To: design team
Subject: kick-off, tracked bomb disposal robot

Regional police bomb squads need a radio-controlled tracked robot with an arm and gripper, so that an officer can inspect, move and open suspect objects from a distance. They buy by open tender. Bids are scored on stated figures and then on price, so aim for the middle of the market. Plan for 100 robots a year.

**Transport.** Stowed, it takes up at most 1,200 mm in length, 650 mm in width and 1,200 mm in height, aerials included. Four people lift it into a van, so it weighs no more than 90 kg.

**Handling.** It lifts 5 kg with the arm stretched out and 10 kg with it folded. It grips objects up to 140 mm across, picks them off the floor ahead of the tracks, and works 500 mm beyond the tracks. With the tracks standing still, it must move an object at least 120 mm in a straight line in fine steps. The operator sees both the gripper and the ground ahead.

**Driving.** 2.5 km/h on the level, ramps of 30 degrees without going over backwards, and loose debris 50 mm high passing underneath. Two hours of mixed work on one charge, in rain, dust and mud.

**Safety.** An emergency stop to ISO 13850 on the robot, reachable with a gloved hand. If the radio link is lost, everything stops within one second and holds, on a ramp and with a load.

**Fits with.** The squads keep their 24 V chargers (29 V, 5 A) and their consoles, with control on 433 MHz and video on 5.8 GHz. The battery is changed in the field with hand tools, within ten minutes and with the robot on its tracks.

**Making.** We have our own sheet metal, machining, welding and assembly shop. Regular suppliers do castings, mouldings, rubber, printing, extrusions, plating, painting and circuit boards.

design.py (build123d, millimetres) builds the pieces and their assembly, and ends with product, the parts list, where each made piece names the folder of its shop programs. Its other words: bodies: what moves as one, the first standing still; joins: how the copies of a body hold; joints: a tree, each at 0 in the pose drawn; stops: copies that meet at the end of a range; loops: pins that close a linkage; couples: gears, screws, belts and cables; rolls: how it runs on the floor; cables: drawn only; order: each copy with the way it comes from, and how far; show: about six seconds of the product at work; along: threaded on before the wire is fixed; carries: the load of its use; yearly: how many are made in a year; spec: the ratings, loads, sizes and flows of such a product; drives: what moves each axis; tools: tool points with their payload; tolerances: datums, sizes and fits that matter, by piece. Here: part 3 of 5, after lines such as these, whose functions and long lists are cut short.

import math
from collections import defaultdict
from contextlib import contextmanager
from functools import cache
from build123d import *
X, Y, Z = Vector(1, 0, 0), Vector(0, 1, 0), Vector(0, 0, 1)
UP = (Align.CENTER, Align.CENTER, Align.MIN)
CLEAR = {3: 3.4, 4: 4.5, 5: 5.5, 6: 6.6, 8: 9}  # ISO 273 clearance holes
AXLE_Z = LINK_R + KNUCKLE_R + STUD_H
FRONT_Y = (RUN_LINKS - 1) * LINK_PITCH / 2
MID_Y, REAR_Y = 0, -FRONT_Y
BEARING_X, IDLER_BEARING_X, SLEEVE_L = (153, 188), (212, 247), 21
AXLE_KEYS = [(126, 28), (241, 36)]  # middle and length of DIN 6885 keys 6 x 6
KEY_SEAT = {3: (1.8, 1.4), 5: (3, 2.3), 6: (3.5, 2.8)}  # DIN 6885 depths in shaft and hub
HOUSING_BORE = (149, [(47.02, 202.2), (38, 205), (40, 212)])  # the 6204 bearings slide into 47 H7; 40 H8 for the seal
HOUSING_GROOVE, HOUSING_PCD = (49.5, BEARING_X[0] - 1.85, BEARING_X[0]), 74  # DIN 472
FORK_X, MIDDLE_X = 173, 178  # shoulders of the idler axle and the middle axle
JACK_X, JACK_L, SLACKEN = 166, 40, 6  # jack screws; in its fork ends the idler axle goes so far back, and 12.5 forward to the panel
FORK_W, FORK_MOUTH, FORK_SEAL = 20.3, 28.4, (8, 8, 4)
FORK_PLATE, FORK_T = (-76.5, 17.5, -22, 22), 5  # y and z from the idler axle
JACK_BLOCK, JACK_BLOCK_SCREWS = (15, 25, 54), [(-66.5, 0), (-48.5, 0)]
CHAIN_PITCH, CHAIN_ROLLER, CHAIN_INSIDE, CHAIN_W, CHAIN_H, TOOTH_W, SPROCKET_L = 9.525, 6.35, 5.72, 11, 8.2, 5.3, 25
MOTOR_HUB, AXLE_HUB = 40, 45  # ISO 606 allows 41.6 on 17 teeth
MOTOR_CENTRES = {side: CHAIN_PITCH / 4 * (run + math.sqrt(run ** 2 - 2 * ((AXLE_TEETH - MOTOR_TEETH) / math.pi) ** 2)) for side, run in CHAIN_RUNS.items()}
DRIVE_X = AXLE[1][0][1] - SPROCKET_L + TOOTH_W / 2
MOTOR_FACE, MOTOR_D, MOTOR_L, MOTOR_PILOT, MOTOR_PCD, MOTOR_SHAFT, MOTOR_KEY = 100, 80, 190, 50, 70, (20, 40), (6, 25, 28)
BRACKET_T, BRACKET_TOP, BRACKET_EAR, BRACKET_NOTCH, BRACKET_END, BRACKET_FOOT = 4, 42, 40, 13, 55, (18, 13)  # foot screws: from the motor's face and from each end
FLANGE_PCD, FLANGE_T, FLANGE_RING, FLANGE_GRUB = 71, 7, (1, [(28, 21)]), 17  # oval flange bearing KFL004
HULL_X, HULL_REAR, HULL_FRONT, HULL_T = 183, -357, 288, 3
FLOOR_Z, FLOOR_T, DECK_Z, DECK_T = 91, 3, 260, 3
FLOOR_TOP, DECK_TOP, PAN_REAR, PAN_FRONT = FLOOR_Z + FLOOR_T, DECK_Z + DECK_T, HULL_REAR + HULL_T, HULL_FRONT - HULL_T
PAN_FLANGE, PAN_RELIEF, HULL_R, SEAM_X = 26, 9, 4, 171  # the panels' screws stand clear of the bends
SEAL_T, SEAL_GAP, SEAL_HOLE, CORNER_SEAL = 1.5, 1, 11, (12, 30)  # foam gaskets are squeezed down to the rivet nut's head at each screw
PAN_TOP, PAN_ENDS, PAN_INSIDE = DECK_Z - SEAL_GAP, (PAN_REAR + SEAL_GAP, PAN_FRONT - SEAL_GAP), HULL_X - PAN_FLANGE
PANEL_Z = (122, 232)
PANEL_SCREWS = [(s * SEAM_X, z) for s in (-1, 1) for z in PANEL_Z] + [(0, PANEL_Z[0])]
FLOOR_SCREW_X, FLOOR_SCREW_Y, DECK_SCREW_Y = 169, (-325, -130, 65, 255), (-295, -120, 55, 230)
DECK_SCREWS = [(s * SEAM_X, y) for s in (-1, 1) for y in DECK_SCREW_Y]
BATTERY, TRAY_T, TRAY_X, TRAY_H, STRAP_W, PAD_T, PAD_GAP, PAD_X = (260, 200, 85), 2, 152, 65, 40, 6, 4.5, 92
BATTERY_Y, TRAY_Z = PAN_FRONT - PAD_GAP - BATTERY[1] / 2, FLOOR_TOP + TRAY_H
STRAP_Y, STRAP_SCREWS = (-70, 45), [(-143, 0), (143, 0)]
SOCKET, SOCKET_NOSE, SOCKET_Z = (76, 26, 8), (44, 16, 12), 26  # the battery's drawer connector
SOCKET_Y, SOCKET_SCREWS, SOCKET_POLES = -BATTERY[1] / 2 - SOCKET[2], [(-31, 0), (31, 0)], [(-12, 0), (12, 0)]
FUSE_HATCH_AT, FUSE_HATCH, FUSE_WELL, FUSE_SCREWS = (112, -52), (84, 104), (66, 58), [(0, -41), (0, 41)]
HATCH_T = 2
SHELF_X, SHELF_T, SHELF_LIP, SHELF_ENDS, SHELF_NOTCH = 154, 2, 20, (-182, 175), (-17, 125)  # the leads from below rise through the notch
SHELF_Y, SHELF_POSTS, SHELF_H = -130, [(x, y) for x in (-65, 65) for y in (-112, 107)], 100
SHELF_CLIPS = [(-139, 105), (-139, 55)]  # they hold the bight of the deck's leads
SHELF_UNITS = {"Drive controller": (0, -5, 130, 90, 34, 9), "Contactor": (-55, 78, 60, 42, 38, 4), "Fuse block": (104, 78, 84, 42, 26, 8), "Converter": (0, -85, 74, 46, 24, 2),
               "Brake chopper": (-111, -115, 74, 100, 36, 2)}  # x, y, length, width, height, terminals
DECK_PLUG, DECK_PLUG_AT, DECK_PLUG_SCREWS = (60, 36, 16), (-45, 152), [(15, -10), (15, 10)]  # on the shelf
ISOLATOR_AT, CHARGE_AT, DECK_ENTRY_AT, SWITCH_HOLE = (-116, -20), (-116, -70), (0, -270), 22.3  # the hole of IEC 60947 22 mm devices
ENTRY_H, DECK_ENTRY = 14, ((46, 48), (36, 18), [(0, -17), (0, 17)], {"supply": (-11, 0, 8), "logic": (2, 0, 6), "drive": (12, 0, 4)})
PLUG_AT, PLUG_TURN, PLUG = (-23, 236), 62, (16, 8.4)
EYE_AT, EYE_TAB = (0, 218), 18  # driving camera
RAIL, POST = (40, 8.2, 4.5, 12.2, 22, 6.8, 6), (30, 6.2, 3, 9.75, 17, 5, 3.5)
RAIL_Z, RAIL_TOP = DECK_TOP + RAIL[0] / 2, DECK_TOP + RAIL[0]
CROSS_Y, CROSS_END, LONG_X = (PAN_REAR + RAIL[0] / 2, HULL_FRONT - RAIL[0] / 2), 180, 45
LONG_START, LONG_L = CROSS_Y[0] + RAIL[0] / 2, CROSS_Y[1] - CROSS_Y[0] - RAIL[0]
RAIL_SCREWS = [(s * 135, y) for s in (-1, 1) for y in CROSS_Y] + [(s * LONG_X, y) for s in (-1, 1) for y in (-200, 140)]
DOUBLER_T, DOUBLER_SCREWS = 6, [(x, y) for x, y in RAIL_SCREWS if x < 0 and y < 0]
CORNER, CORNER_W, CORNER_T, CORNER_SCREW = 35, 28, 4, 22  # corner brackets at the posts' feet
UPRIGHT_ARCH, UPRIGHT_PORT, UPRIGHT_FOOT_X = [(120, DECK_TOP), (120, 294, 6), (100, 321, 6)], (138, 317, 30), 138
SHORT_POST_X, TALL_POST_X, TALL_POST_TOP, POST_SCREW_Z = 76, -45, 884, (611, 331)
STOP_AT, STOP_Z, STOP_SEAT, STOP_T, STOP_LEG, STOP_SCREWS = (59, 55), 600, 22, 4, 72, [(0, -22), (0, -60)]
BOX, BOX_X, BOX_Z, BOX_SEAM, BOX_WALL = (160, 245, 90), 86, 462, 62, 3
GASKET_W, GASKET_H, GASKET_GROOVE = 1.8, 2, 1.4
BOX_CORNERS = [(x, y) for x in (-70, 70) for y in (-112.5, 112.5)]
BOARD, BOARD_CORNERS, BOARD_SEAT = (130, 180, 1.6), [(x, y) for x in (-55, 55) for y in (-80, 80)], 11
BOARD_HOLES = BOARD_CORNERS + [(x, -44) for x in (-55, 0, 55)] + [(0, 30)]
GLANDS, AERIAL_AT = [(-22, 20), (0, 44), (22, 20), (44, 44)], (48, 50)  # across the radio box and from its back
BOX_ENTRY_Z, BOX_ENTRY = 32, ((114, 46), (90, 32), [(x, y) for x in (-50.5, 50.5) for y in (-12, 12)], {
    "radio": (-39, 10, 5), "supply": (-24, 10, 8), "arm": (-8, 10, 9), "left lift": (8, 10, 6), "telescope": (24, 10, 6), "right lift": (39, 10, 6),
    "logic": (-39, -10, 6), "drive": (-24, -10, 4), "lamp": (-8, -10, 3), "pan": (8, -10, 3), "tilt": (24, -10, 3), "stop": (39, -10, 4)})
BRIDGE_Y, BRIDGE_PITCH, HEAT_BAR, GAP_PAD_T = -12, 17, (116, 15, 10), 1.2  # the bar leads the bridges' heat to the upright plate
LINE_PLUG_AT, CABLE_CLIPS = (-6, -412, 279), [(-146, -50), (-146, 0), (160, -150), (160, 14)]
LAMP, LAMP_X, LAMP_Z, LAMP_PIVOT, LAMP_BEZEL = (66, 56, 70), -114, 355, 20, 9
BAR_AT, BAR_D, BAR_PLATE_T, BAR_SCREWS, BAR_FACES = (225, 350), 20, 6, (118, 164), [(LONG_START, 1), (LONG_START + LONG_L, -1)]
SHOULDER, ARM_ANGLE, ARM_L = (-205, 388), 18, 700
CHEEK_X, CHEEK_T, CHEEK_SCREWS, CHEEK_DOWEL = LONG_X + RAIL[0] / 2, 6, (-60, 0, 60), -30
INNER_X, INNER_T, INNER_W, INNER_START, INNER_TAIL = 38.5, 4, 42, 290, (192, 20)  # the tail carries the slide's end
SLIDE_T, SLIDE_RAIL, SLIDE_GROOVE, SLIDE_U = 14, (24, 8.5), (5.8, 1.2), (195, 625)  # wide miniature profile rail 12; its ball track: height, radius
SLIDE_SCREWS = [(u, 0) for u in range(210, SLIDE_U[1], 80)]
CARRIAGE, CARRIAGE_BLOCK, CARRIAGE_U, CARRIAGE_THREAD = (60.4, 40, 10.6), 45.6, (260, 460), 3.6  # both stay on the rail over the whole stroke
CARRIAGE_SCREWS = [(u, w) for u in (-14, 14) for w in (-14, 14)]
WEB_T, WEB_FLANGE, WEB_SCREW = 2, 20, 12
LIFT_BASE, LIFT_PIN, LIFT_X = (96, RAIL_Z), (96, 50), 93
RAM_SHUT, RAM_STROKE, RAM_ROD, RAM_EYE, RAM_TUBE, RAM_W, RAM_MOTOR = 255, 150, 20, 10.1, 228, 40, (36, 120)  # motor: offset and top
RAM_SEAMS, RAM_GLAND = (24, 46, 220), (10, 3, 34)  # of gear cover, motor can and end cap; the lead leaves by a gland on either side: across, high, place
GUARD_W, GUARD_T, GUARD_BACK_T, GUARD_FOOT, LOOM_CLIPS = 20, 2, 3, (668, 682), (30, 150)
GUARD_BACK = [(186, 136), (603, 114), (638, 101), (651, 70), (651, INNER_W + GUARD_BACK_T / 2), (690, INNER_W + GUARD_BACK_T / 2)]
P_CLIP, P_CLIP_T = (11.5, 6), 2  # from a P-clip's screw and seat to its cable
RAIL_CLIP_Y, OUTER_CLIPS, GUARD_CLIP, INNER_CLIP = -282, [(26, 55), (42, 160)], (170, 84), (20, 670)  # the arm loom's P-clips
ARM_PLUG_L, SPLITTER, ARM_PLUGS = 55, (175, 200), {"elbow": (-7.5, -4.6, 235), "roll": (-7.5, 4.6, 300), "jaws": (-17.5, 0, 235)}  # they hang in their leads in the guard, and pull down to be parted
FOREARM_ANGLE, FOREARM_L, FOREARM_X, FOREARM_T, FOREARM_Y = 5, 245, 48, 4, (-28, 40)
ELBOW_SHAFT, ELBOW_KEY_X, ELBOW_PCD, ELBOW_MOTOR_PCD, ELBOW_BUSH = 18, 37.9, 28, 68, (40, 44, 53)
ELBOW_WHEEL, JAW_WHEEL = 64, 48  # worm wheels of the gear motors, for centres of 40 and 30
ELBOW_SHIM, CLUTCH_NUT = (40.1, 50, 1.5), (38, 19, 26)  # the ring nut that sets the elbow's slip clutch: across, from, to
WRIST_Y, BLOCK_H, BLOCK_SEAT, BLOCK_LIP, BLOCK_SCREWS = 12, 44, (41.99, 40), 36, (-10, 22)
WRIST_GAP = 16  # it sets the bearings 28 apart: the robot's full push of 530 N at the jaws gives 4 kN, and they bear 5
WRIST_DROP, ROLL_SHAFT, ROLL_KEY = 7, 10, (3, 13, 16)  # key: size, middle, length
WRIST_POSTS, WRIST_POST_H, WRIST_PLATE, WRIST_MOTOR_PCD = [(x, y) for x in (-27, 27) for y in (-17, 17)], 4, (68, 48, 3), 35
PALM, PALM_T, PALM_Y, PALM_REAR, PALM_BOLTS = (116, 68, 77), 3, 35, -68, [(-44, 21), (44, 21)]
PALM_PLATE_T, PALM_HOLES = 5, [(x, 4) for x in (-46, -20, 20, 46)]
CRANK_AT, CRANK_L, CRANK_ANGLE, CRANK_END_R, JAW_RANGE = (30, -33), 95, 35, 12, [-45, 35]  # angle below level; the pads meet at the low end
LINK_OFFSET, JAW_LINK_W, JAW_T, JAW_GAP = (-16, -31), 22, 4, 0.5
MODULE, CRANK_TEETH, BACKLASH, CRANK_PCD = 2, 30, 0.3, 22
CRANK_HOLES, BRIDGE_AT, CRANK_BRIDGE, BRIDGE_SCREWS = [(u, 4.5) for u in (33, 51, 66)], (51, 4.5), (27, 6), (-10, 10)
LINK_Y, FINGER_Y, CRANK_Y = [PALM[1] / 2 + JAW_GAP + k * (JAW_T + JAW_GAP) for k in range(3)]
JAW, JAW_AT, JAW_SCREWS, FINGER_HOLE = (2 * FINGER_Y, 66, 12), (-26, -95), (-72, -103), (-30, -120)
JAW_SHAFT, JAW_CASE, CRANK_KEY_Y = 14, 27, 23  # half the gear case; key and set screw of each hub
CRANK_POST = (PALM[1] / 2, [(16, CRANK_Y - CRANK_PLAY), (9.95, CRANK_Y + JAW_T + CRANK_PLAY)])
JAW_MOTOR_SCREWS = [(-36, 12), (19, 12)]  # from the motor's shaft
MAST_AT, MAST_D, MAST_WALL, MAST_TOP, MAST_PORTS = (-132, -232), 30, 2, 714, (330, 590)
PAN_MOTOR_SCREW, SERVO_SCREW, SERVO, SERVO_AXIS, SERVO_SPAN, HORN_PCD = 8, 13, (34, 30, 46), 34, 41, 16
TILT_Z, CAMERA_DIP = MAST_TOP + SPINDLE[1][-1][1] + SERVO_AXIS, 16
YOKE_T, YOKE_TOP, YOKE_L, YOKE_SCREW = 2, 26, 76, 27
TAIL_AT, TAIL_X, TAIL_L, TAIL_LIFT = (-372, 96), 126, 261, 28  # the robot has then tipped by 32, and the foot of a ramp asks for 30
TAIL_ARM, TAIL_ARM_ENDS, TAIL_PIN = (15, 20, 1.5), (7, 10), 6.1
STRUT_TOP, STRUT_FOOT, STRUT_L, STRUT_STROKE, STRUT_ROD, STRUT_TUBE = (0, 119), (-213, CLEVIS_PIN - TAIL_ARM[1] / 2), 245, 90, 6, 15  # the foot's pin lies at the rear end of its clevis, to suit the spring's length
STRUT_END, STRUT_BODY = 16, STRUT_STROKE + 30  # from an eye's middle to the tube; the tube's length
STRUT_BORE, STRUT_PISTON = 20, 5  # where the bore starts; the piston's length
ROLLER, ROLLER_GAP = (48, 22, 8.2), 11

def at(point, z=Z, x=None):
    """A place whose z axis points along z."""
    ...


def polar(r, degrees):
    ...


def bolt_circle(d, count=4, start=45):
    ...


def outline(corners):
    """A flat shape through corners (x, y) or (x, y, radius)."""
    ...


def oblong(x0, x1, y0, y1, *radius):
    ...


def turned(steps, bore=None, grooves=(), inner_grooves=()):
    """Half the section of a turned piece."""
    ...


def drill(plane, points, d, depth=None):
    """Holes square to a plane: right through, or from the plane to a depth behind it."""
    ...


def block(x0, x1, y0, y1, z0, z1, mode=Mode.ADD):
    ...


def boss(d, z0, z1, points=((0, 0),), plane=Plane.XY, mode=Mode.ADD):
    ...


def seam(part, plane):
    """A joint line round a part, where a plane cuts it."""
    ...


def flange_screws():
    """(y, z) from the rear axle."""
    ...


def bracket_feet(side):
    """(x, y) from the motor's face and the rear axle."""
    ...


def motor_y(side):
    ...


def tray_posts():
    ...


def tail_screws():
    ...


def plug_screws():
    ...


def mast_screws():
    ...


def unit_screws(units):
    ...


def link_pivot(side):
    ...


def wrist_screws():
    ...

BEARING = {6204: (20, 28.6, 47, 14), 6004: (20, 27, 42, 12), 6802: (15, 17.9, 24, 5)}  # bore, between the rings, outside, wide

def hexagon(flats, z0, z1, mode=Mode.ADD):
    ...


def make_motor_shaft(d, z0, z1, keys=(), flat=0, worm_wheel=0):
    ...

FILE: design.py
def make_actuator_housing():
    """The rear eye's pin lies along y; the rod points to +z, and the motor lies at -x."""
    off, top = RAM_MOTOR
    with BuildPart() as housing:
        with BuildSketch(Plane.XY.offset(14)):
            with Locations((-off / 2, 0)):
                SlotCenterToCenter(off, RAM_W)
        extrude(amount=28)
        fillet(housing.edges().group_by(Axis.Z)[0], 4)
        boss(RAM_W - 3, 40, top, [(-off, 0)])
        fillet(housing.edges().sort_by(Axis.Z)[-1], 5)
        with BuildSketch(Plane.XY.offset(42)):
            add(outline([(-17, -16, 5), (16, -16, 13), (16, 16, 13), (-17, 16, 5)]))
            with Locations((-4, -16), (-4, 16)):
                Circle(1.5, mode=Mode.SUBTRACT)
        extrude(amount=RAM_TUBE - 42)
        for z in RAM_SEAMS:
            seam(housing.part, Plane.XY.offset(z))
        across, high, z = RAM_GLAND
        boss(across, -RAM_W / 2 - high, RAM_W / 2 + high, [(-off, z)], Plane.XZ)
        extrude(Plane.XZ * outline([(-10, -10, 9), (10, -10, 9), (10, 15), (-10, 15)]), RAM_ROD / 2, both=True)
        drill(Plane.XZ, [(0, 0)], RAM_EYE)
        boss(24.4, 50, 62 + RAM_STROKE, mode=Mode.SUBTRACT)
        boss(RAM_ROD + 0.2, 50, RAM_TUBE, mode=Mode.SUBTRACT)
    return housing.part


def make_actuator_rod():
    with BuildPart() as rod:
        boss(RAM_ROD, 50, RAM_SHUT + 11)
        chamfer(rod.edges().sort_by(Axis.Z)[-1], 2)
        boss(24, 50, 62)  # the screw's nut
        drill(Plane.XZ, [(0, RAM_SHUT)], RAM_EYE)
    return rod.part


def slide_section(play=0):
    (wide, high), (track, r) = SLIDE_RAIL, SLIDE_GROOVE
    with BuildSketch(Plane.YZ, mode=Mode.PRIVATE) as section:
        add(oblong(-wide / 2 - play, wide / 2 + play, 0, high + play))
        with Locations((-wide / 2, track), (wide / 2, track)):
            Circle(r - play, mode=Mode.SUBTRACT)
    return section.sketch


def make_slide_rail():
    with BuildPart() as rail:
        extrude(Pos(SLIDE_U[0], 0) * slide_section(), SLIDE_U[1] - SLIDE_U[0])
        boss(4, 0, 7, SLIDE_SCREWS, mode=Mode.SUBTRACT)
    return rail.part


def make_slide_carriage():
    """A steel block between two end caps with wipers; its rail lies on z = 0."""
    long, wide, high = CARRIAGE
    with BuildPart() as carriage:
        with Locations((0, 0, SLIDE_T - high)):
            Box(CARRIAGE_BLOCK, wide, high, align=UP)
            Box(long, wide - 1, high - 0.5, align=UP)
        extrude(slide_section(0.05), long, both=True, mode=Mode.SUBTRACT)
        drill(Plane.XY.offset(SLIDE_T), CARRIAGE_SCREWS, 3, CARRIAGE_THREAD)
    return carriage.part


def make_elbow_motor():
    """The shaft is z; the motor lies at -x."""
    with BuildPart() as motor:
        extrude(outline([(-92, -37, 6), (37, -37, 28), (37, 36, 24), (-92, 36, 6)]), 27, both=True)
        fillet(motor.edges().group_by(Axis.Z)[0] + motor.edges().group_by(Axis.Z)[-1], 3)
        seam(motor.part, Plane.XY)
        boss(12, -INNER_X, INNER_X, bolt_circle(ELBOW_MOTOR_PCD))
        boss(52, -190, -92, [(6, 0)], Plane.YZ)
        drill(Plane.XY, [(0, 0)], ELBOW_SHAFT + 0.1)
        boss(ELBOW_WHEEL + 1, -6.1, 6.1, mode=Mode.SUBTRACT)
        for s in (-1, 1):
            boss(6, s * INNER_X, s * (INNER_X - 12), bolt_circle(ELBOW_MOTOR_PCD), mode=Mode.SUBTRACT)
        boss(CLUTCH_NUT[0] + 8, CLUTCH_NUT[1] - 1, INNER_X, mode=Mode.SUBTRACT)
    return motor.part


def make_elbow_motor_shaft():
    """Its ring nut and disc springs clamp the worm wheel between two friction cones; they are one body here."""
    with BuildPart() as shaft:
        add(make_motor_shaft(ELBOW_SHAFT, 0.1 - FOREARM_X, FOREARM_X - 0.1, [(6, s * ELBOW_KEY_X, 26) for s in (-1, 1)], worm_wheel=ELBOW_WHEEL))
        boss(*CLUTCH_NUT)
        boss(5, *CLUTCH_NUT[1:], bolt_circle(CLUTCH_NUT[0]), mode=Mode.SUBTRACT)
    return shaft.part


def make_jaw_motor():
    wall = PALM[1] / 2 - PALM_T
    with BuildPart() as motor:
        extrude(outline([(-JAW_CASE, -44, 4), (JAW_CASE, -44, 22), (JAW_CASE, JAW_CASE, 12), (-44, JAW_CASE, 8), (-44, 0, 6), (-JAW_CASE, 0)]), 15, both=True)
        boss(10, -wall, wall, JAW_MOTOR_SCREWS)
        boss(32, -78, -JAW_CASE, [(-27, 0)], Plane.YZ)
        drill(Plane.XY, [(0, 0)], JAW_SHAFT + 0.1)
        boss(JAW_WHEEL + 1, -6.1, 6.1, mode=Mode.SUBTRACT)
        for s in (-1, 1):
            boss(4, s * wall, s * (wall - 9), JAW_MOTOR_SCREWS, mode=Mode.SUBTRACT)
    return motor.part


def make_tilt_servo():
    """The horns turn about x."""
    with BuildPart() as servo:
        extrude(Plane.YZ * outline([(-SERVO[1] / 2, -SERVO_AXIS, 1), (SERVO[1] / 2, -SERVO_AXIS, 1), (SERVO[1] / 2, SERVO[2] - SERVO_AXIS, 5), (-SERVO[1] / 2, SERVO[2] - SERVO_AXIS, 5)]), SERVO[0] / 2, both=True)
        drill(Plane.YZ, [(0, 0)], 8.1)
        boss(3, -SERVO_AXIS, 7 - SERVO_AXIS, [(-SERVO_SCREW, 0), (SERVO_SCREW, 0)], mode=Mode.SUBTRACT)
    return servo.part


def make_tilt_servo_horns():
    with BuildPart() as horns:
        boss(8, -SERVO_SPAN / 2, SERVO_SPAN / 2, plane=Plane.YZ)
        for s in (-1, 1):
            boss(22, s * (SERVO[0] / 2 + 0.2), s * SERVO_SPAN / 2, plane=Plane.YZ)
        drill(Plane.YZ, bolt_circle(HORN_PCD, 2, 0), 3)
    return horns.part


def make_camera_module():
    with BuildPart() as camera:
        extrude(oblong(-22, 22, -38, 50, 3), 58)
        boss(38, -80, -50, [(0, 35)], Plane.XZ)
        boss(30, -80, -78, [(0, 35)], Plane.XZ, Mode.SUBTRACT)
        boss(4, 0, 8, [(0, -YOKE_SCREW), (0, YOKE_SCREW)], mode=Mode.SUBTRACT)
    return camera.part


def make_driving_camera():
    with BuildPart() as camera:
        extrude(oblong(-11, 11, -11, EYE_TAB + 7, 3), 2)
        extrude(oblong(-11, 11, -11, 11, 3), 20)
        boss(14, 20, 22)
        boss(9, 21, 22, mode=Mode.SUBTRACT)
        for s in (-1, 1):  # the bracket's cheeks stand out beyond the lens
            block(s * 10, s * 12.5, -8, 8, 0, 25)
        drill(Plane.XY, [(0, EYE_TAB)], CLEAR[4])
    return camera.part


def make_lamp_body():
    wide, deep, high = LAMP
    with BuildPart() as lamp:
        extrude(Plane.YZ * outline([(-deep / 2, -high / 2, 30), (deep / 2, -high / 2, 8), (deep / 2, high / 2, 8), (-deep / 2, high / 2, 30)]), wide / 2, both=True)
        for z in range(-27, 28, 6):  # cooling fins
            block(5 - wide / 2, wide / 2 - 5, -deep / 2, abs(z) / 2 - 16, z - 1.5, z + 1.5, Mode.SUBTRACT)
        extrude(Plane.XZ.offset(-deep / 2) * oblong(-27, 27, -26, 26, 6), 3, mode=Mode.SUBTRACT)
        seam(lamp.part, Plane.XZ.offset(LAMP_BEZEL - deep / 2))
        for s in (-1, 1):
            boss(5, s * wide / 2, s * (wide / 2 - 10), [(6, -LAMP_PIVOT)], Plane.YZ, Mode.SUBTRACT)
    return lamp.part


def make_lamp_lens():
    with BuildPart() as lens:
        extrude(Plane.XZ.offset(1 - LAMP[1] / 2) * oblong(-27, 27, -26, 26, 6), 2)
        boss(22, -LAMP[1] / 2 - 0.5, 1 - LAMP[1] / 2, bolt_circle(35), Plane.XZ)
    return lens.part


def box_shell(z0, z1):
    extrude(Plane.XY.offset(z0) * oblong(2 - BOX[0] / 2, BOX[0] / 2 - 2, 2 - BOX[1] / 2, BOX[1] / 2 - 2, 8), z1 - z0)


def box_room(z0, z1):
    extrude(Plane.XY.offset(z0) * box_opening(), z1 - z0, mode=Mode.SUBTRACT)


def box_opening(grow=0):
    with BuildSketch(mode=Mode.PRIVATE) as room:
        Rectangle(BOX[0] - 4 - 2 * (BOX_WALL - grow), BOX[1] - 4 - 2 * (BOX_WALL - grow))
        with Locations(*BOX_CORNERS):
            Circle(15 - grow, mode=Mode.SUBTRACT)
    return room.sketch


def gasket_ring():
    with BuildSketch(Plane.XY.offset(BOX_SEAM + GASKET_GROOVE), mode=Mode.PRIVATE) as ring:
        add(box_opening((BOX_WALL + GASKET_W) / 2))
        add(box_opening((BOX_WALL - GASKET_W) / 2), mode=Mode.SUBTRACT)
    return ring.sketch


def make_lid_gasket():
    with BuildPart() as gasket:
        extrude(gasket_ring(), -GASKET_H)
    return gasket.part


def make_box(aerial):
    """Its back lies on z = 0, and +y is up."""
    with BuildPart() as box:
        box_shell(0, BOX_SEAM)
        boss(22, 0, BOX_SEAM, BOX_CORNERS)
        extrude(Plane.XY.offset(BOX_SEAM - 6) * oblong(-BOX[0] / 2, BOX[0] / 2, -BOX[1] / 2, BOX[1] / 2, 10), 5)
        box_room(BOX_WALL, BOX_SEAM)
        boss(7, 0, BOARD_SEAT, BOARD_HOLES)
        drill(Plane.XY.offset(BOARD_SEAT), BOARD_HOLES, 3, 8)
        boss(4, 0, 10, BOX_CORNERS, mode=Mode.SUBTRACT)
        drill(Plane.XY.offset(BOX_SEAM), BOX_CORNERS, 4, 10)
        bottom = Plane.XZ.offset(BOX[1] / 2)
        if aerial:
            drill(bottom, GLANDS, 16, 8)
            drill(Plane.XZ.offset(8 - BOX[1] / 2), [AERIAL_AT], 6.4, 8)
        else:
            with BuildSketch(bottom):
                with Locations((0, BOX_ENTRY_Z)):
                    RectangleRounded(*BOX_ENTRY[1], 3)
            extrude(amount=-8, mode=Mode.SUBTRACT)
            drill(bottom, [(x, BOX_ENTRY_Z + z) for x, z in BOX_ENTRY[2]], CLEAR[4], 8)
            with Locations((0, BRIDGE_Y)):
                Box(HEAT_BAR[0] + 0.2, HEAT_BAR[1] + 0.2, BOX_WALL, align=UP, mode=Mode.SUBTRACT)
    return box.part


def make_box_lid():
    with BuildPart() as lid:
        box_shell(BOX_SEAM, BOX[2])
        fillet(lid.edges().group_by(Axis.Z)[-1], 4)
        boss(22, BOX_SEAM, BOX[2] - 10, BOX_CORNERS)
        boss(25, BOX[2] - 10, BOX[2], BOX_CORNERS, mode=Mode.SUBTRACT)
        box_room(BOX_SEAM, BOX[2] - BOX_WALL)
        extrude(gasket_ring(), -GASKET_GROOVE, mode=Mode.SUBTRACT)
        drill(Plane.XY, BOX_CORNERS, CLEAR[4])
    return lid.part


def terminal_row(long, wide, count):
    return [((k - (count - 1) / 2) * long / (count + 1), 6 - wide / 2) for k in range(count)]


def make_module(long, wide, high, terminals, fins):
    """An electric unit with a row of terminals, screwed on from below."""
    with BuildPart() as module:
        extrude(oblong(-long / 2, long / 2, -wide / 2, wide / 2, 3), high)
        block(-long / 2, long / 2, -wide / 2, 12 - wide / 2, high / 2, high, Mode.SUBTRACT)
        boss(7, high / 2, high / 2 + 4, terminal_row(long, wide, terminals))
        for k in range(fins):
            x = (k - (fins - 1) / 2) * long / (fins + 1)
            block(x - 2.5, x + 2.5, -wide / 2, wide / 2, high - 7, high, Mode.SUBTRACT)
        boss(4, 0, 8, [(8 - long / 2, 0), (long / 2 - 8, 0)], mode=Mode.SUBTRACT)
    return module.part


def make_battery():
    """Its contacts lie sunk in the rear face, and its handle in the front one."""
    half, (wide, high, deep) = BATTERY[1] / 2, SOCKET_NOSE
    with BuildPart() as battery:
        Box(*BATTERY, align=UP)
        fillet(battery.edges(), 4)
        with Locations((0, -half, SOCKET_Z - TRAY_T)):
            Box(wide + 0.4, 2 * deep, high + 0.4, mode=Mode.SUBTRACT)
        block(-52, 52, half - 32, half, 12, BATTERY[2] - 12, Mode.SUBTRACT)
        boss(12, -52, 52, [(half - 7, BATTERY[2] / 2)], Plane.YZ)
    return battery.part


def make_battery_socket():
    """Its flange stands on z = 0, with the nose above and two shrouded terminals below."""
    with BuildPart() as socket:
        Box(*SOCKET, align=UP)
        Box(*SOCKET_NOSE[:2], SOCKET[2] + SOCKET_NOSE[2], align=UP)
        chamfer(socket.edges().group_by(Axis.Z)[-1], 2)
        boss(12, -10, 0, SOCKET_POLES)
        drill(Plane.XY, SOCKET_SCREWS, 4)
    return socket.part


def make_deck_plug():
    """Both halves, mated; the one at +x is screwed down."""
    with BuildPart() as plug:
        Box(*DECK_PLUG, align=UP)
        fillet(plug.edges(), 2)
        Box(16, 12, DECK_PLUG[2] + 3, align=UP)  # latch
        boss(4, 0, 8, DECK_PLUG_SCREWS, mode=Mode.SUBTRACT)
    return plug.part


def make_arm_plug():
    """Both halves, mated."""
    with BuildPart() as plug:
        revolve(turned((0, [(8, 20), (10, ARM_PLUG_L - 20), (8, ARM_PLUG_L)])), Axis.Z)
    return plug.part


def make_loom_splitter():
    with BuildPart() as splitter:
        extrude(Plane.XY.offset(SPLITTER[0]) * oblong(-20, -GUARD_BACK_T / 2, -9, 9, 2), SPLITTER[1] - SPLITTER[0])
    return splitter.part

def make_stop_button():
    with BuildPart() as button:
        revolve(turned((-46, [(20, -14), (22, 0), (29, 8), (18, 16), (40, 28)])), Axis.Z)
        fillet(button.edges().sort_by(Axis.Z)[-1], 0.4)
    return button.part


def make_isolator():
    with BuildPart() as switch:
        revolve(turned((-34, [(20, -14), (22, 0), (34, 10)])), Axis.Z)
        extrude(Plane.XY.offset(10) * oblong(-4, 4, -16, 16, 3), 14)
    return switch.part


def make_charge_socket():
    with BuildPart() as socket:
        revolve(turned((-20, [(13, -12), (16, 0), (19, 3), (21, 15)])), Axis.Z)
    return socket.part


def make_power_socket():
    with BuildPart() as socket:
        extrude(oblong(-PLUG[0] / 2, PLUG[0] / 2, -PLUG[1] / 2, PLUG[1] / 2, 1.5), 16, both=True)
        extrude(oblong(-16.5, 16.5, -6.5, 6.5, 3), 3)
        drill(Plane.XY, bolt_circle(25, 2, 0), CLEAR[3])
    return socket.part


def make_line_plug():
    with BuildPart() as plug:
        Box(22, 12, 24)
        fillet(plug.edges(), 1.5)
        for z in (-4, 4):
            block(-11, 11, -6, -5, z - 0.75, z + 0.75, Mode.SUBTRACT)
    return plug.part


def make_whip_aerial():
    with BuildPart() as aerial:
        revolve(Plane.XZ * outline([(0, -12), (3, -12), (3, 0), (15, 0), (15, 3), (4, 16), (3, 28), (1.5, 30), (1.5, 118), (3, 120), (3, 150), (1.5, 152), (1.5, 176), (0, 176)]), Axis.Z)
    return aerial.part


def make_aerial_stem():
    with BuildPart() as stem:
        boss(6, -11, 0)
        hexagon(9, 0, 14)
        boss(3.6, 14, 92)
    return stem.part


def make_aerial_cap():
    with BuildPart() as cap:
        boss(32, 92, 107)
        fillet(cap.edges().sort_by(Axis.Z)[-1], 8)
        fillet(cap.edges().sort_by(Axis.Z)[0], 3)
    return cap.part


def strut_eye(z, way):
    extrude(Plane.XZ * outline([(-5.5, z - way * 6, 5), (5.5, z - way * 6, 5), (5.5, z + way * STRUT_END), (-5.5, z + way * STRUT_END)]), 5, both=True)
    drill(Plane.XZ, [(0, z)], TAIL_PIN)


def make_gas_spring_tube():
    with BuildPart() as tube:
        revolve(turned((STRUT_END, [(STRUT_TUBE, STRUT_END + STRUT_BODY)])), Axis.Z)
        strut_eye(0, 1)
        boss(STRUT_TUBE - 2.8, STRUT_BORE, STRUT_BORE + STRUT_STROKE + STRUT_PISTON, mode=Mode.SUBTRACT)
        boss(STRUT_ROD + 0.2, STRUT_BORE, STRUT_END + STRUT_BODY, mode=Mode.SUBTRACT)
    return tube.part


def make_gas_spring_rod():
    with BuildPart() as rod:
        boss(STRUT_TUBE - 3, STRUT_BORE + STRUT_STROKE, STRUT_BORE + STRUT_STROKE + STRUT_PISTON)
        boss(STRUT_ROD, STRUT_BORE + STRUT_STROKE, STRUT_L - 12)
        strut_eye(STRUT_L, -1)
    return rod.part


def make_roller():
    with BuildPart() as roller:
        Cylinder(ROLLER[0] / 2, ROLLER[1], align=UP)
        fillet(roller.edges().filter_by(GeomType.CIRCLE), 4)
        for z in (0, ROLLER[1] - 2):
            with BuildSketch(Plane.XY.offset(z)):
                Circle(16)
                Circle(8, mode=Mode.SUBTRACT)
            extrude(amount=2, mode=Mode.SUBTRACT)
        drill(Plane.XY, [(0, 0)], ROLLER[2])
    return roller.part


# ---------------------------------------------------------------- places, bodies and the order of assembly

PLACES, BODIES, JOINS, BENCHES = defaultdict(list), defaultdict(list, frame=[]), [], [[]]
MOTORS, PINIONS = {}, {}
SIDES = {1: "right", -1: "left"}
SCREW_NAMES = {"button": "Button screw", "cap": "Cap screw", "hex": "Hexagon bolt", "sunk": "Countersunk screw", "set": "Set screw"}

ARM = Pos(0, *SHOULDER) * Rot(ARM_ANGLE, 0, 0)
FOREARM = ARM * Pos(0, ARM_L, 0) * Rot(FOREARM_ANGLE - ARM_ANGLE, 0, 0)
WRIST = FOREARM * Pos(0, WRIST_Y, -FOREARM_L)
GRIPPER = WRIST * Pos(0, PALM_Y, -WRIST_DROP - PALM_PLATE_T)
MAST_HEAD = Pos(*MAST_AT, MAST_TOP)
TILT = Pos(*MAST_AT, TILT_Z) * Rot(-CAMERA_DIP, 0, 0)
CAMERA = TILT * Pos(0, 0, YOKE_TOP)
TAIL = Pos(0, *TAIL_AT)
TRAY = Pos(0, BATTERY_Y, TRAY_Z)
SHELF_PLUG = Pos(0, SHELF_Y, FLOOR_TOP + SHELF_H + SHELF_T) * Pos(*DECK_PLUG_AT)
RAIL_CLIP = at((LONG_X, RAIL_CLIP_Y, RAIL_TOP), Z, -X)
STOP_BRACKET = Pos(SHORT_POST_X + POST[0] / 2, PAN_REAR + POST[0] / 2, STOP_Z)
BATTERY_SOCKET = TRAY * at((0, SOCKET_Y, SOCKET_Z), Y)
WORLD = Location()


def spot(frame, *point):
    return (frame * Pos(*point)).position


def way(frame, direction=Z):
    return spot(frame, *direction) - frame.position


def way_in(side, travel, then):
    """Straight in from one side, or else by a path, which is told from the seat outward."""
    return {"path": [list(move) for move in (Vector(*side) * travel, *then)]} if then else {"from": list(side), "travel": travel}


def fit(piece, body, places, side=None, travel=50, join=None, then=(), **how):
    """Sets copies of a piece in their places. They come from side, or else along their own z."""
    names, steps = [], {}
    for place in places if isinstance(places, list) else [places]:
        PLACES[piece].append(place)
        names.append(f"{piece}-{len(PLACES[piece])}")
        steps.setdefault(tuple(round(v, 6) for v in (way(place) if side is None else side)), []).append(names[-1])
    BODIES[body] += names
    BENCHES[-1] += [{"put": copies, **way_in(direction, travel, then), **how} for direction, copies in steps.items()]
    JOINS.extend([name, *join] for name in names if join)
    return names[0]


@contextmanager
def bench(name, side, travel, *then):
    """What is fitted inside is built aside, and then goes in as one."""
    BENCHES.append([])
    yield
    steps = BENCHES.pop()
    BENCHES[-1] += [{"group": name, "steps": steps}, {"put": ["@" + name], **way_in(side, travel, then)}]


def unit(parts, side, travel=50):
    """The parts (piece, body, place) of one bought unit go in together."""
    BENCHES.append([])
    names = [fit(*part) for part in parts]
    BENCHES.pop()
    BENCHES[-1].append({"put": names, "from": list(side), "travel": travel})
    return names


def on(face, points, z=0):
    return [face * Pos(*p, z) for p in points]


def screws(size, body, places, kind="button", then=()):
    return fit(f"{SCREW_NAMES[kind]} {size}", body, places, travel=int(size.split("x")[1]) + 8, then=then)


def under(face, points, z=0):
    return [place * Rot(180, 0, 0) for place in on(face, points, z)]


def flank(frame, x, points=((0, 0),), side=None):
    """Places on a face square to x that look outward, or toward side."""
    return [frame * at((x, *p), X * (side or math.copysign(1, x))) for p in points]


def plate_at(frame, side, inside, thick):
    return frame * at((inside if side > 0 else -inside - thick, 0, 0), X)


def radial(frame, r, z):
    return frame * at((r, 0, z), X)


def bearing(number, inner, outer, place, side, travel=80):
    return unit([(f"Bearing {number} inner ring", inner, place), (f"Bearing {number} outer ring", outer, place)], side, travel)


def key(size, length, body, shaft, d, z):
    fit(f"Key {size}x{length}", body, shaft * Pos(d / 2 - KEY_SEAT[size][0], 0, z), way(shaft, X), 8)


def slot_nuts(slot, places, travel):
    """Places are on the profile's face, with x along the slot toward the end that the nut slides in from."""
    for place in places:
        fit(f"Slot nut {slot}", "frame", place * Pos(0, 0, -(RAIL if slot == 8 else POST)[2]), way(place, X), travel)


def between(a, b, x):
    """A place at a with z toward b and y along x, and the distance."""
    z = (b - a).normalized()
    return at(a, z, x.cross(z)), (b - a).length


def actuator(bodies, a, b, pin, side, travel):
    place, length = between(a, b, pin)
    unit([("Actuator housing", bodies[0], place), ("Actuator rod", bodies[1], place * Pos(0, 0, length - RAM_SHUT))], side, travel)


def guard_run():
    """On the long straight of the guard's back: z runs forward, x up."""
    return between(*[spot(ARM, 0, *p) for p in GUARD_BACK[:2]], X)[0]


def lay_panel(piece, place, nuts):
    panel = fit(piece, "frame", place)
    for size, points in nuts.items():
        fit(f"Clinch nut M{size}", "frame", under(place, points), travel=10, join=(panel, "press"))
    fit("Panel gasket", "frame", place * Pos(0, 0, -SEAL_T), -way(place), 30, join=(panel, "glue"))
    return panel


def lay_side(s, side, travel):
    # Pans and axle housings are bedded in non-setting sealant, which is left out
    name, x, wall, fork = SIDES[s], s * SEAM_X, HULL_X - HULL_T, Pos(0, FRONT_Y, AXLE_Z)
    ends, floor_screws, half = list(zip(PAN_ENDS, (1, -1))), [(s * FLOOR_SCREW_X, y) for y in FLOOR_SCREW_Y], CORNER_SEAL[0] / 2
    with bench(f"{name} side", side, travel):
        pan = fit(f"{name.title()} side pan", "frame", Pos(s * HULL_X, 0, 0))
        fit("Clinch nut M5", "frame", on(WORLD, floor_screws, FLOOR_TOP + HULL_T), travel=10, join=(pan, "press"))
        nuts = [at((x, y, PAN_TOP)) for y in DECK_SCREW_Y] + [at((x, y, z), Y * -end) for y, end in ends for z in PANEL_Z]
        fit("Rivet nut M5", "frame", nuts, travel=15, join=(pan, "stake"))
        fit("Fork plate", "frame", plate_at(fork, s, wall - FORK_T, FORK_T), X * -s, 30)
        fit("Jack block", "frame", fork * at((s * (wall - FORK_T - JACK_BLOCK[0] / 2), 0, 0), Y), X * -s, 30)
        screws("M6x20", "frame", flank(fork, s * HULL_X, JACK_BLOCK_SCREWS))
        mouth = [Pos(s * (HULL_X - FORK_SEAL[0] / 2), PAN_ENDS[1] - FORK_SEAL[1] / 2, AXLE_Z + up * (FORK_MOUTH - FORK_SEAL[2]) / 2) for up in SIDES]
        fit("Fork seal", "frame", mouth, Y, 15, join=(pan, "glue"))
    screws("M5x10", "frame", under(WORLD, floor_screws, FLOOR_Z))
    corners = [Pos(s * (HULL_X - CORNER_SEAL[1] / 2), y + end * half, z) for y, end in ends for z in (FLOOR_TOP + half, PAN_TOP - half)]
    fit("Corner seal", "frame", corners, X * s, 35, join=(pan, "glue"))


def lay_fixed_axle(piece, y, shoulder, side, travel):
    with bench(piece.lower(), side, travel):
        fit(piece, "frame", at((0, y, AXLE_Z), X), Y)
        fit("Fork ring", "frame", [at((s * shoulder, y, AXLE_Z), X * s) for s in SIDES], travel=115)


def lay_hull():
    fit("Floor", "frame", Pos(0, 0, FLOOR_Z))
    fit("Rivet nut M5", "frame", [at((0, y, PANEL_Z[0]), Y * out) for y, out in zip(PAN_ENDS, (-1, 1))], travel=15, join=("Floor-1", "stake"))
    lay_side(1, Z, 50)
    lay_fixed_axle("Middle axle", MID_Y, MIDDLE_X, -X, 110)
    lay_side(-1, -X, 130)


def lay_drives():
    for s, name in SIDES.items():
        axle, body, inward = at((0, REAR_Y, AXLE_Z), X * s, Z), f"{name} rear axle", X * -s
        with bench(f"{name} cartridge", inward, 125, Z * 180):
            housing = fit("Axle housing", "frame", axle)
            with bench(body, inward, 140):
                shaft = fit("Axle", body, axle)
                for x in BEARING_X:
                    JOINS.append([bearing(6204, body, "frame", axle * Pos(0, 0, x), -inward, 130)[0], shaft, "press"])
                    fit("Axle sleeve", body, axle * Pos(0, 0, x + BEARING[6204][3]), travel=120)
            fit("Bore circlip 47", "frame", axle * Pos(0, 0, HOUSING_GROOVE[2] - 1.75), inward, 85)
            fit("Axle seal", "frame", axle * Pos(0, 0, HOUSING_BORE[1][1][1]), travel=80, join=(housing, "press"))
            for middle, length in AXLE_KEYS:
                key(6, length, body, axle, 20, middle)
        fit("Washer M6", "frame", on(axle, bolt_circle(HOUSING_PCD), HULL_X))
        screws("M6x14", "frame", on(axle, bolt_circle(HOUSING_PCD), HULL_X + 1.6))
    for s, name in SIDES.items():
        place = at((s * DRIVE_X, REAR_Y, AXLE_Z), X * s, Z)
        fit("Axle sprocket", f"{name} rear axle", place, X * -s, 70)
        screws("M6x10", f"{name} rear axle", radial(place, AXLE_HUB / 2, SPROCKET_L / 2), "set")
    for s, name in reversed(SIDES.items()):  # the right motor's tail lies over the left bracket's foot
        bracket = Pos(s * MOTOR_FACE, REAR_Y, AXLE_Z)
        face, rotor = bracket * at((0, MOTOR_CENTRES[s], 0), X * s, Z), f"{name} motor"
        with bench(f"{name} drive", Z, 190):
            MOTORS[s] = unit([("Drive motor", "frame", face), ("Drive motor shaft", rotor, face)], Z)
            with bench(f"{name} motor bracket", X * s, 70):
                angle = fit(f"{name.title()} motor bracket", "frame", bracket)
                nuts = on(bracket, bracket_feet(s), FLOOR_TOP + BRACKET_T - AXLE_Z) + flank(bracket, s * BRACKET_T, flange_screws())
                fit("Clinch nut M6", "frame", nuts, travel=10, join=(angle, "press"))
            fit("Washer M6", "frame", on(face, bolt_circle(MOTOR_PCD), BRACKET_T))
            screws("M6x16", "frame", on(face, bolt_circle(MOTOR_PCD), BRACKET_T + 1.6), "hex")
            key(MOTOR_KEY[0], MOTOR_KEY[2], rotor, face, MOTOR_SHAFT[0], MOTOR_KEY[1])
            pinion = face * Pos(0, 0, DRIVE_X - MOTOR_FACE)  # teeth toward the gearbox
            PINIONS[s] = fit("Motor sprocket", rotor, pinion)
            screws("M6x6", rotor, radial(pinion, 18.5, SPROCKET_L / 2), "set")
        screws("M6x12", "frame", under(bracket, bracket_feet(s), FLOOR_Z - AXLE_Z))
    for s, name in SIDES.items():
        place, body = at((s * MOTOR_FACE, REAR_Y, AXLE_Z), X * -s, Z - Y), f"{name} rear axle"
        unit([("Flange bearing", "frame", place), ("Flange bearing ring", body, place)], X * -s, 30)
        screws("M5x5", body, radial(place, 15, FLANGE_GRUB), "set")
        ears = [(REAR_Y + y, AXLE_Z + z) for y, z in flange_screws()]
        fit("Large washer M6", "frame", flank(WORLD, s * (MOTOR_FACE - FLANGE_T), ears, -s), travel=20)
        screws("M6x16", "frame", flank(WORLD, s * (MOTOR_FACE - FLANGE_T - 1.6), ears, -s), "cap")
        # Each chain is laid round its sprockets and closed by a connecting link; it is one ring here
        fit(f"{name.title()} motor chain", "frame", at((s * DRIVE_X, motor_y(s), AXLE_Z), X, -Y), in_place="wound")


def lay_bay():
    shelf = Pos(0, SHELF_Y, FLOOR_TOP + SHELF_H)
    fit("Shelf standoff", "frame", on(shelf, SHELF_POSTS, -SHELF_H), travel=180)
    screws("M5x10", "frame", under(shelf, SHELF_POSTS, -SHELF_H - FLOOR_T))
    with bench("power shelf", Z, 90):
        fit("Power shelf", "frame", shelf)
        for piece, size in SHELF_UNITS.items():
            fit(piece, "frame", shelf * Pos(*size[:2], SHELF_T))
        screws("M4x8", "frame", under(shelf, unit_screws(SHELF_UNITS)))
        fit("Loom clip", "frame", on(shelf, SHELF_CLIPS, SHELF_T), join=("Power shelf-1", "glue"))
        fit("Deck plug", "frame", SHELF_PLUG)
        screws("M4x8", "frame", under(SHELF_PLUG, DECK_PLUG_SCREWS, -SHELF_T))
    screws("M5x10", "frame", on(shelf, SHELF_POSTS, SHELF_T))

    lay_fixed_axle("Idler axle", FRONT_Y, FORK_X, Y, 50)
    # The jack screws run in the idler axle and bear on the jack blocks, so the tracks keep their tension (2 N m) with the battery's door off
    screws(f"M8x{JACK_L}", "frame", [at((s * JACK_X, FRONT_Y + FORK_PLATE[0] + JACK_BLOCK[2] + JACK_L, AXLE_Z), Y) for s in SIDES], "set")
    fit("Tray standoff", "frame", on(TRAY, tray_posts(), -TRAY_H), travel=180)
    screws("M5x10", "frame", under(TRAY, tray_posts(), -TRAY_H - FLOOR_T))
    with bench("battery tray", Z, 110):
        fit("Battery tray", "frame", TRAY)
        fit("Battery socket", "frame", BATTERY_SOCKET)
        screws("M4x8", "frame", under(BATTERY_SOCKET, SOCKET_SCREWS, -TRAY_T))
    fit("Battery strap", "frame", on(TRAY, [(0, y) for y in STRAP_Y], TRAY_T), travel=110)
    screws("M5x12", "frame", on(TRAY, tray_posts(), 2 * TRAY_T))

    rear = at((0, PAN_REAR, 0), -Y)
    with bench("rear panel", -Y, 50):
        lay_panel("Rear panel", rear, tail_screws())
    screws("M5x16", "frame", on(rear, PANEL_SCREWS, HULL_T))
    fit("Power socket", "frame", rear * Pos(*PLUG_AT, HULL_T) * Rot(0, 0, PLUG_TURN))
    screws("M3x6", "frame", on(rear, plug_screws(), HULL_T + 3))


def lay_entry(piece, place, entry, wall):
    fit(piece, "frame", place)
    screws("M4x25", "frame", on(place, entry[2], ENTRY_H), "cap")
    fit("Lock nut M4", "frame", under(place, entry[2], -wall), travel=12)


def lay_deck():
    deck, hatch = Pos(0, 0, DECK_Z), Pos(*FUSE_HATCH_AT, DECK_TOP)
    with bench("deck", Z, 120):
        for s in SIDES:
            rail = at((s * LONG_X, LONG_START, RAIL_Z), Y)
            fit("Long rail", "frame", rail, Z)
            slot_nuts(8, [at((x, y, DECK_TOP), -Z, Y) for x, y in RAIL_SCREWS if x == s * LONG_X], LONG_L)
            slot_nuts(8, [at((s * CHEEK_X, SHOULDER[0] + y, RAIL_Z), X * s, Y) for y in CHEEK_SCREWS], LONG_L)
            slot_nuts(8, [at((s * LONG_X, RAIL_CLIP_Y if s > 0 else PAN_REAR + POST[0] + CORNER_SCREW, RAIL_TOP), Z, Y)], LONG_L)
            screws("M8x20", "frame", on(rail, [(0, 0)], LONG_L + RAIL[2]) + under(rail, [(0, 0)], -RAIL[2]))
        fit("Cross rod", "frame", at((0, *LIFT_BASE), X), travel=190)  # it lines up the long rails before anything is tightened
        for y in CROSS_Y:  # each slides over the heads of two screws, which a key then tightens through it
            fit("Cross rail", "frame", at((0, y, RAIL_Z), X), travel=260)
            slot_nuts(8, [at((x, y, DECK_TOP), -Z, X * math.copysign(1, x)) for x, row in RAIL_SCREWS if row == y], 70)
        slot_nuts(8, [at((s * UPRIGHT_FOOT_X, PAN_REAR, RAIL_Z), -Y, X * s) for s in SIDES] + [at((LAMP_X, CROSS_Y[1], RAIL_TOP), Z, -X)], 80)
        slot_nuts(8, [at((s * x, y, RAIL_Z), Y * look, X * s) for s in SIDES for y, look in BAR_FACES for x in BAR_SCREWS], 80)  # for the lifting bars
        with bench("deck plate", -Z, 50):
            fit("Deck", "frame", deck)
            fit("Rivet nut M4", "frame", on(hatch, FUSE_SCREWS), travel=15, join=("Deck-1", "stake"))
            fit("Deck gasket", "frame", deck * Pos(0, 0, -SEAL_T), -Z, join=("Deck-1", "glue"))
        fit("Mast doubler", "frame", deck * Pos(0, 0, -DOUBLER_T), -Z)
        screws("M6x14", "frame", under(deck, [p for p in RAIL_SCREWS if p not in DOUBLER_SCREWS]))
        screws("M6x20", "frame", under(deck, DOUBLER_SCREWS, -DOUBLER_T))
        for s in SIDES:
            cheek = fit("Cheek", "frame", plate_at(Pos(0, *SHOULDER), s, CHEEK_X, CHEEK_T), X * s)
            fit("Dowel 8x32", "frame", flank(WORLD, s * (CHEEK_X + CHEEK_T - 32), [(SHOULDER[0] + CHEEK_DOWEL, RAIL_Z)]), join=(cheek, "press"))
            screws("M6x16", "frame", flank(WORLD, s * (CHEEK_X + CHEEK_T), [(SHOULDER[0] + y, RAIL_Z) for y in CHEEK_SCREWS]))
        fit("Mast foot", "frame", Pos(*MAST_AT, DECK_TOP))
        screws("M5x16", "frame", under(deck, mast_screws(), -DOUBLER_T))
        for piece, point, nut in (("Isolator", ISOLATOR_AT, 22), ("Charge socket", CHARGE_AT, 16)):
            fit(piece, "frame", Pos(*point, DECK_TOP), travel=90)
            fit(f"Panel nut M{nut}", "frame", under(deck, [point]))
        lay_entry("Deck cable entry", Pos(*DECK_ENTRY_AT, DECK_TOP), DECK_ENTRY, DECK_T)
        fit("P clip M6", "frame", RAIL_CLIP)
        screws("M6x12", "frame", RAIL_CLIP * Pos(0, 0, P_CLIP_T))
        fit("Cable clip", "frame", on(deck, CABLE_CLIPS, DECK_T), join=("Deck-1", "glue"))
    screws("M5x16", "frame", on(deck, DECK_SCREWS, DECK_T))
    fit("Hatch seal", "frame", hatch, join=("Deck-1", "glue"))
    fit("Fuse hatch", "frame", hatch * Pos(0, 0, SEAL_GAP))
    fit("Sealing ring 4", "frame", on(hatch, FUSE_SCREWS, SEAL_GAP + HATCH_T))
    screws("M4x16", "frame", on(hatch, FUSE_SCREWS, 2 * SEAL_GAP + HATCH_T))


def lay_battery():
    """It slides in and out at the front, with the robot on its tracks and the arm raised; the front panel is its door. The main fuse goes in last."""
    front = at((0, PAN_FRONT, 0), Y, -X)
    fit("Battery", "frame", TRAY * Pos(0, 0, TRAY_T), Y, BATTERY[1])
    with bench("front panel", Y, 50):
        panel = lay_panel("Front panel", front, {4: [(EYE_AT[0], EYE_AT[1] + EYE_TAB)]})
        fit("Battery pad", "frame", under(front, [(s * PAD_X, TRAY_Z + TRAY_T + BATTERY[2] / 2) for s in SIDES]), join=(panel, "glue"))
        eye = front * Pos(*EYE_AT, HULL_T)
        fit("Driving camera", "frame", eye)
        screws("M4x8", "frame", eye * Pos(0, EYE_TAB, 2))
    screws("M5x16", "frame", on(front, PANEL_SCREWS, HULL_T))


def lay_web(piece, body, place, half, holes, size, name, side, travel, nuts=(), grommets=()):
    with bench(name, side, travel):
        web = fit(piece, body, place)
        for s in SIDES:
            fit(f"Clinch nut M{size}", body, flank(place, s * (half - WEB_T), [(u, -WEB_SCREW) for u in holes], -s), travel=10, join=(web, "press"))
        for point in nuts:
            fit("Clinch nut M4", body, under(place, [point], -WEB_T), travel=25, join=(web, "press"))
        for point in grommets:
            fit("Arm grommet", body, on(place, [point]))


def jaw_point(side, pivot):
    """The moving end of a crank or link."""
    x, z = polar(CRANK_L, -CRANK_ANGLE)
    return pivot[0] + side * x, pivot[1] + z


def lay_gripper():
    def layer(side, end, y, point, angle=0):
        """A flat piece in the layer that begins y from the middle, toward the front (end 1) or the rear."""
        x, z = polar(1, -angle)
        return GRIPPER * at((point[0], end * (y + JAW_T * (side == end)), point[1]), Y * -side, Vector(side * x, 0, z))

    def facing(y, point, end):
        return GRIPPER * at((point[0], y, point[1]), Y * end)

    def pivot(body, y, point, end, thick):
        fit("Thrust washer", body, facing(y, point, end), -way(GRIPPER), 25)
        fit("Shoulder screw", body, facing(y, point, end), travel=16)
        fit("Nut M5", body, facing(y - end * thick, point, -end), travel=8)

    fit("Palm", "palm", GRIPPER)
    shaft = WRIST * Pos(0, 0, -WRIST_DROP)
    fit("Palm plate", "palm", GRIPPER)
    screws("M5x16", "palm", on(GRIPPER, PALM_BOLTS, PALM_PLATE_T))
    fit("Lock nut M5", "palm", under(GRIPPER, PALM_BOLTS, -PALM_T), travel=80)
    fit("Wrist shaft", "palm", shaft)
    screws("M5x14", "palm", under(GRIPPER, wrist_screws()[:2], -PALM_T))
    screws("M5x10", "palm", under(GRIPPER, wrist_screws()[2:]))
    for s, name in SIDES.items():
        tip = jaw_point(s, (s * CRANK_AT[0], CRANK_AT[1]))
        for end in SIDES:
            with bench(f"{name} finger {end + 2}", way(GRIPPER, Y * end), 30):
                fit("Finger", f"{name} jaw", layer(s, end, FINGER_Y, tip))
                fit("Jaw link", f"{name} jaw links", layer(s, end, LINK_Y, link_pivot(s), CRANK_ANGLE), way(GRIPPER, Y * -end))
                pivot(f"{name} jaw", end * FINGER_Y, jaw_point(s, link_pivot(s)), -end, JAW_T)
            pivot("palm", end * PALM[1] / 2, link_pivot(s), end, PALM_T)
        jaw = GRIPPER * at((tip[0] + s * JAW_AT[0], 0, tip[1] + JAW_AT[1]), X * -s, Y * -s)
        block_copy = fit("Jaw", f"{name} jaw", jaw, -way(jaw))
        fit("Jaw pad", f"{name} jaw", jaw * Pos(0, 0, JAW[2] / 2), travel=20, join=(block_copy, "glue"))
        screws("M4x12", f"{name} jaw", [facing(end * (FINGER_Y + JAW_T), (tip[0] + s * JAW_AT[0], tip[1] + z), end) for end in SIDES for z in JAW_SCREWS])
    motor = facing(0, CRANK_AT, -1)
    with bench("jaw motor", way(GRIPPER, X), 130):
        unit([("Jaw motor", "palm", motor), ("Jaw motor shaft", "right cranks", motor)], Z)
        for end in SIDES:
            key(5, 14, "right cranks", motor, JAW_SHAFT, end * CRANK_KEY_Y)
    screws("M4x10", "palm", on(motor, JAW_MOTOR_SCREWS, PALM[1] / 2) + under(motor, JAW_MOTOR_SCREWS, -PALM[1] / 2))
    for end in SIDES:
        hub, post, out = facing(0, CRANK_AT, end), facing(0, (-CRANK_AT[0], CRANK_AT[1]), end), way(GRIPPER, Y * end)
        hub_copy = fit("Crank hub", "right cranks", hub)
        screws("M4x5", "right cranks", radial(hub, 14, CRANK_KEY_Y), "set")
        fit("Dowel 4x10", "right cranks", on(hub, bolt_circle(CRANK_PCD, 2, 90), CRANK_Y + JAW_T - 10), travel=10, join=(hub_copy, "press"))
        fit("Driving crank", "right cranks", layer(1, end, CRANK_Y, CRANK_AT, CRANK_ANGLE), out)
        screws("M4x12", "right cranks", on(hub, bolt_circle(CRANK_PCD), CRANK_Y + JAW_T))
        fit("Crank post", "palm", post)
        fit("Driven crank", "left cranks", layer(-1, end, CRANK_Y, (-CRANK_AT[0], CRANK_AT[1]), CRANK_ANGLE), out)
        fit("Large washer M6", "palm", post * Pos(0, 0, CRANK_POST[1][-1][1]))
        screws("M6x30", "palm", post * Pos(0, 0, CRANK_POST[1][-1][1] + 1.6))
        fit("Lock nut M6", "palm", under(post, [(0, 0)], PALM[1] / 2 - PALM_T), travel=13)
        for s, name in SIDES.items():
            pivot(f"{name} jaw", end * (FINGER_Y + JAW_T), jaw_point(s, (s * CRANK_AT[0], CRANK_AT[1])), end, JAW_T)
    for s, name in SIDES.items():
        bridge = layer(s, -s, CRANK_Y, (s * CRANK_AT[0], CRANK_AT[1]), CRANK_ANGLE) * at((*BRIDGE_AT, -CRANK_Y), X, -Z)
        fit("Crank bridge", f"{name} cranks", bridge, way(bridge, Y), 35)
        for end in SIDES:
            screws("M3x10", f"{name} cranks", flank(bridge, end * (CRANK_Y + JAW_T), [(y, 0) for y in BRIDGE_SCREWS]))


def lay_wrist():
    up, top = way(WRIST), BLOCK_H + WRIST_PLATE[2] + WRIST_POST_H
    seat = fit("Wrist block", "forearm", WRIST)
    lower, wide = BLOCK_H - BLOCK_SEAT[1], BEARING[6004][3]
    for z in (lower, lower + wide + WRIST_GAP):
        inner, outer = bearing(6004, "palm", "forearm", WRIST * Pos(0, 0, z), up)
        JOINS.extend([[inner, "Wrist shaft-1", "press"], [outer, seat, "press"]])
        if z == lower:
            fit("Wrist sleeve", "palm", WRIST * Pos(0, 0, z + wide))
    with bench("gripper", -up, 60):
        lay_gripper()
    fit("Shaft circlip 20", "palm", WRIST * Pos(0, 0, BLOCK_H))
    fit("Bearing retainer", "forearm", WRIST * Pos(0, 0, BLOCK_H))
    fit("Wrist spacer", "forearm", on(WRIST, WRIST_POSTS, top - WRIST_POST_H))
    with bench("roll motor", up, 40):
        face = WRIST * Pos(0, 0, top + WRIST_PLATE[2])
        unit([(piece, body, face * Rot(180, 0, 0)) for piece, body in (("Roll motor", "forearm"), ("Roll motor shaft", "palm"))], up)
        key(ROLL_KEY[0], ROLL_KEY[2], "palm", face, ROLL_SHAFT, -ROLL_KEY[1])
        fit("Wrist motor plate", "forearm", WRIST * Pos(0, 0, top), -up)
        screws("M4x8", "forearm", under(WRIST, bolt_circle(WRIST_MOTOR_PCD), top))
    screws("M4x20", "forearm", on(face, WRIST_POSTS), "cap")
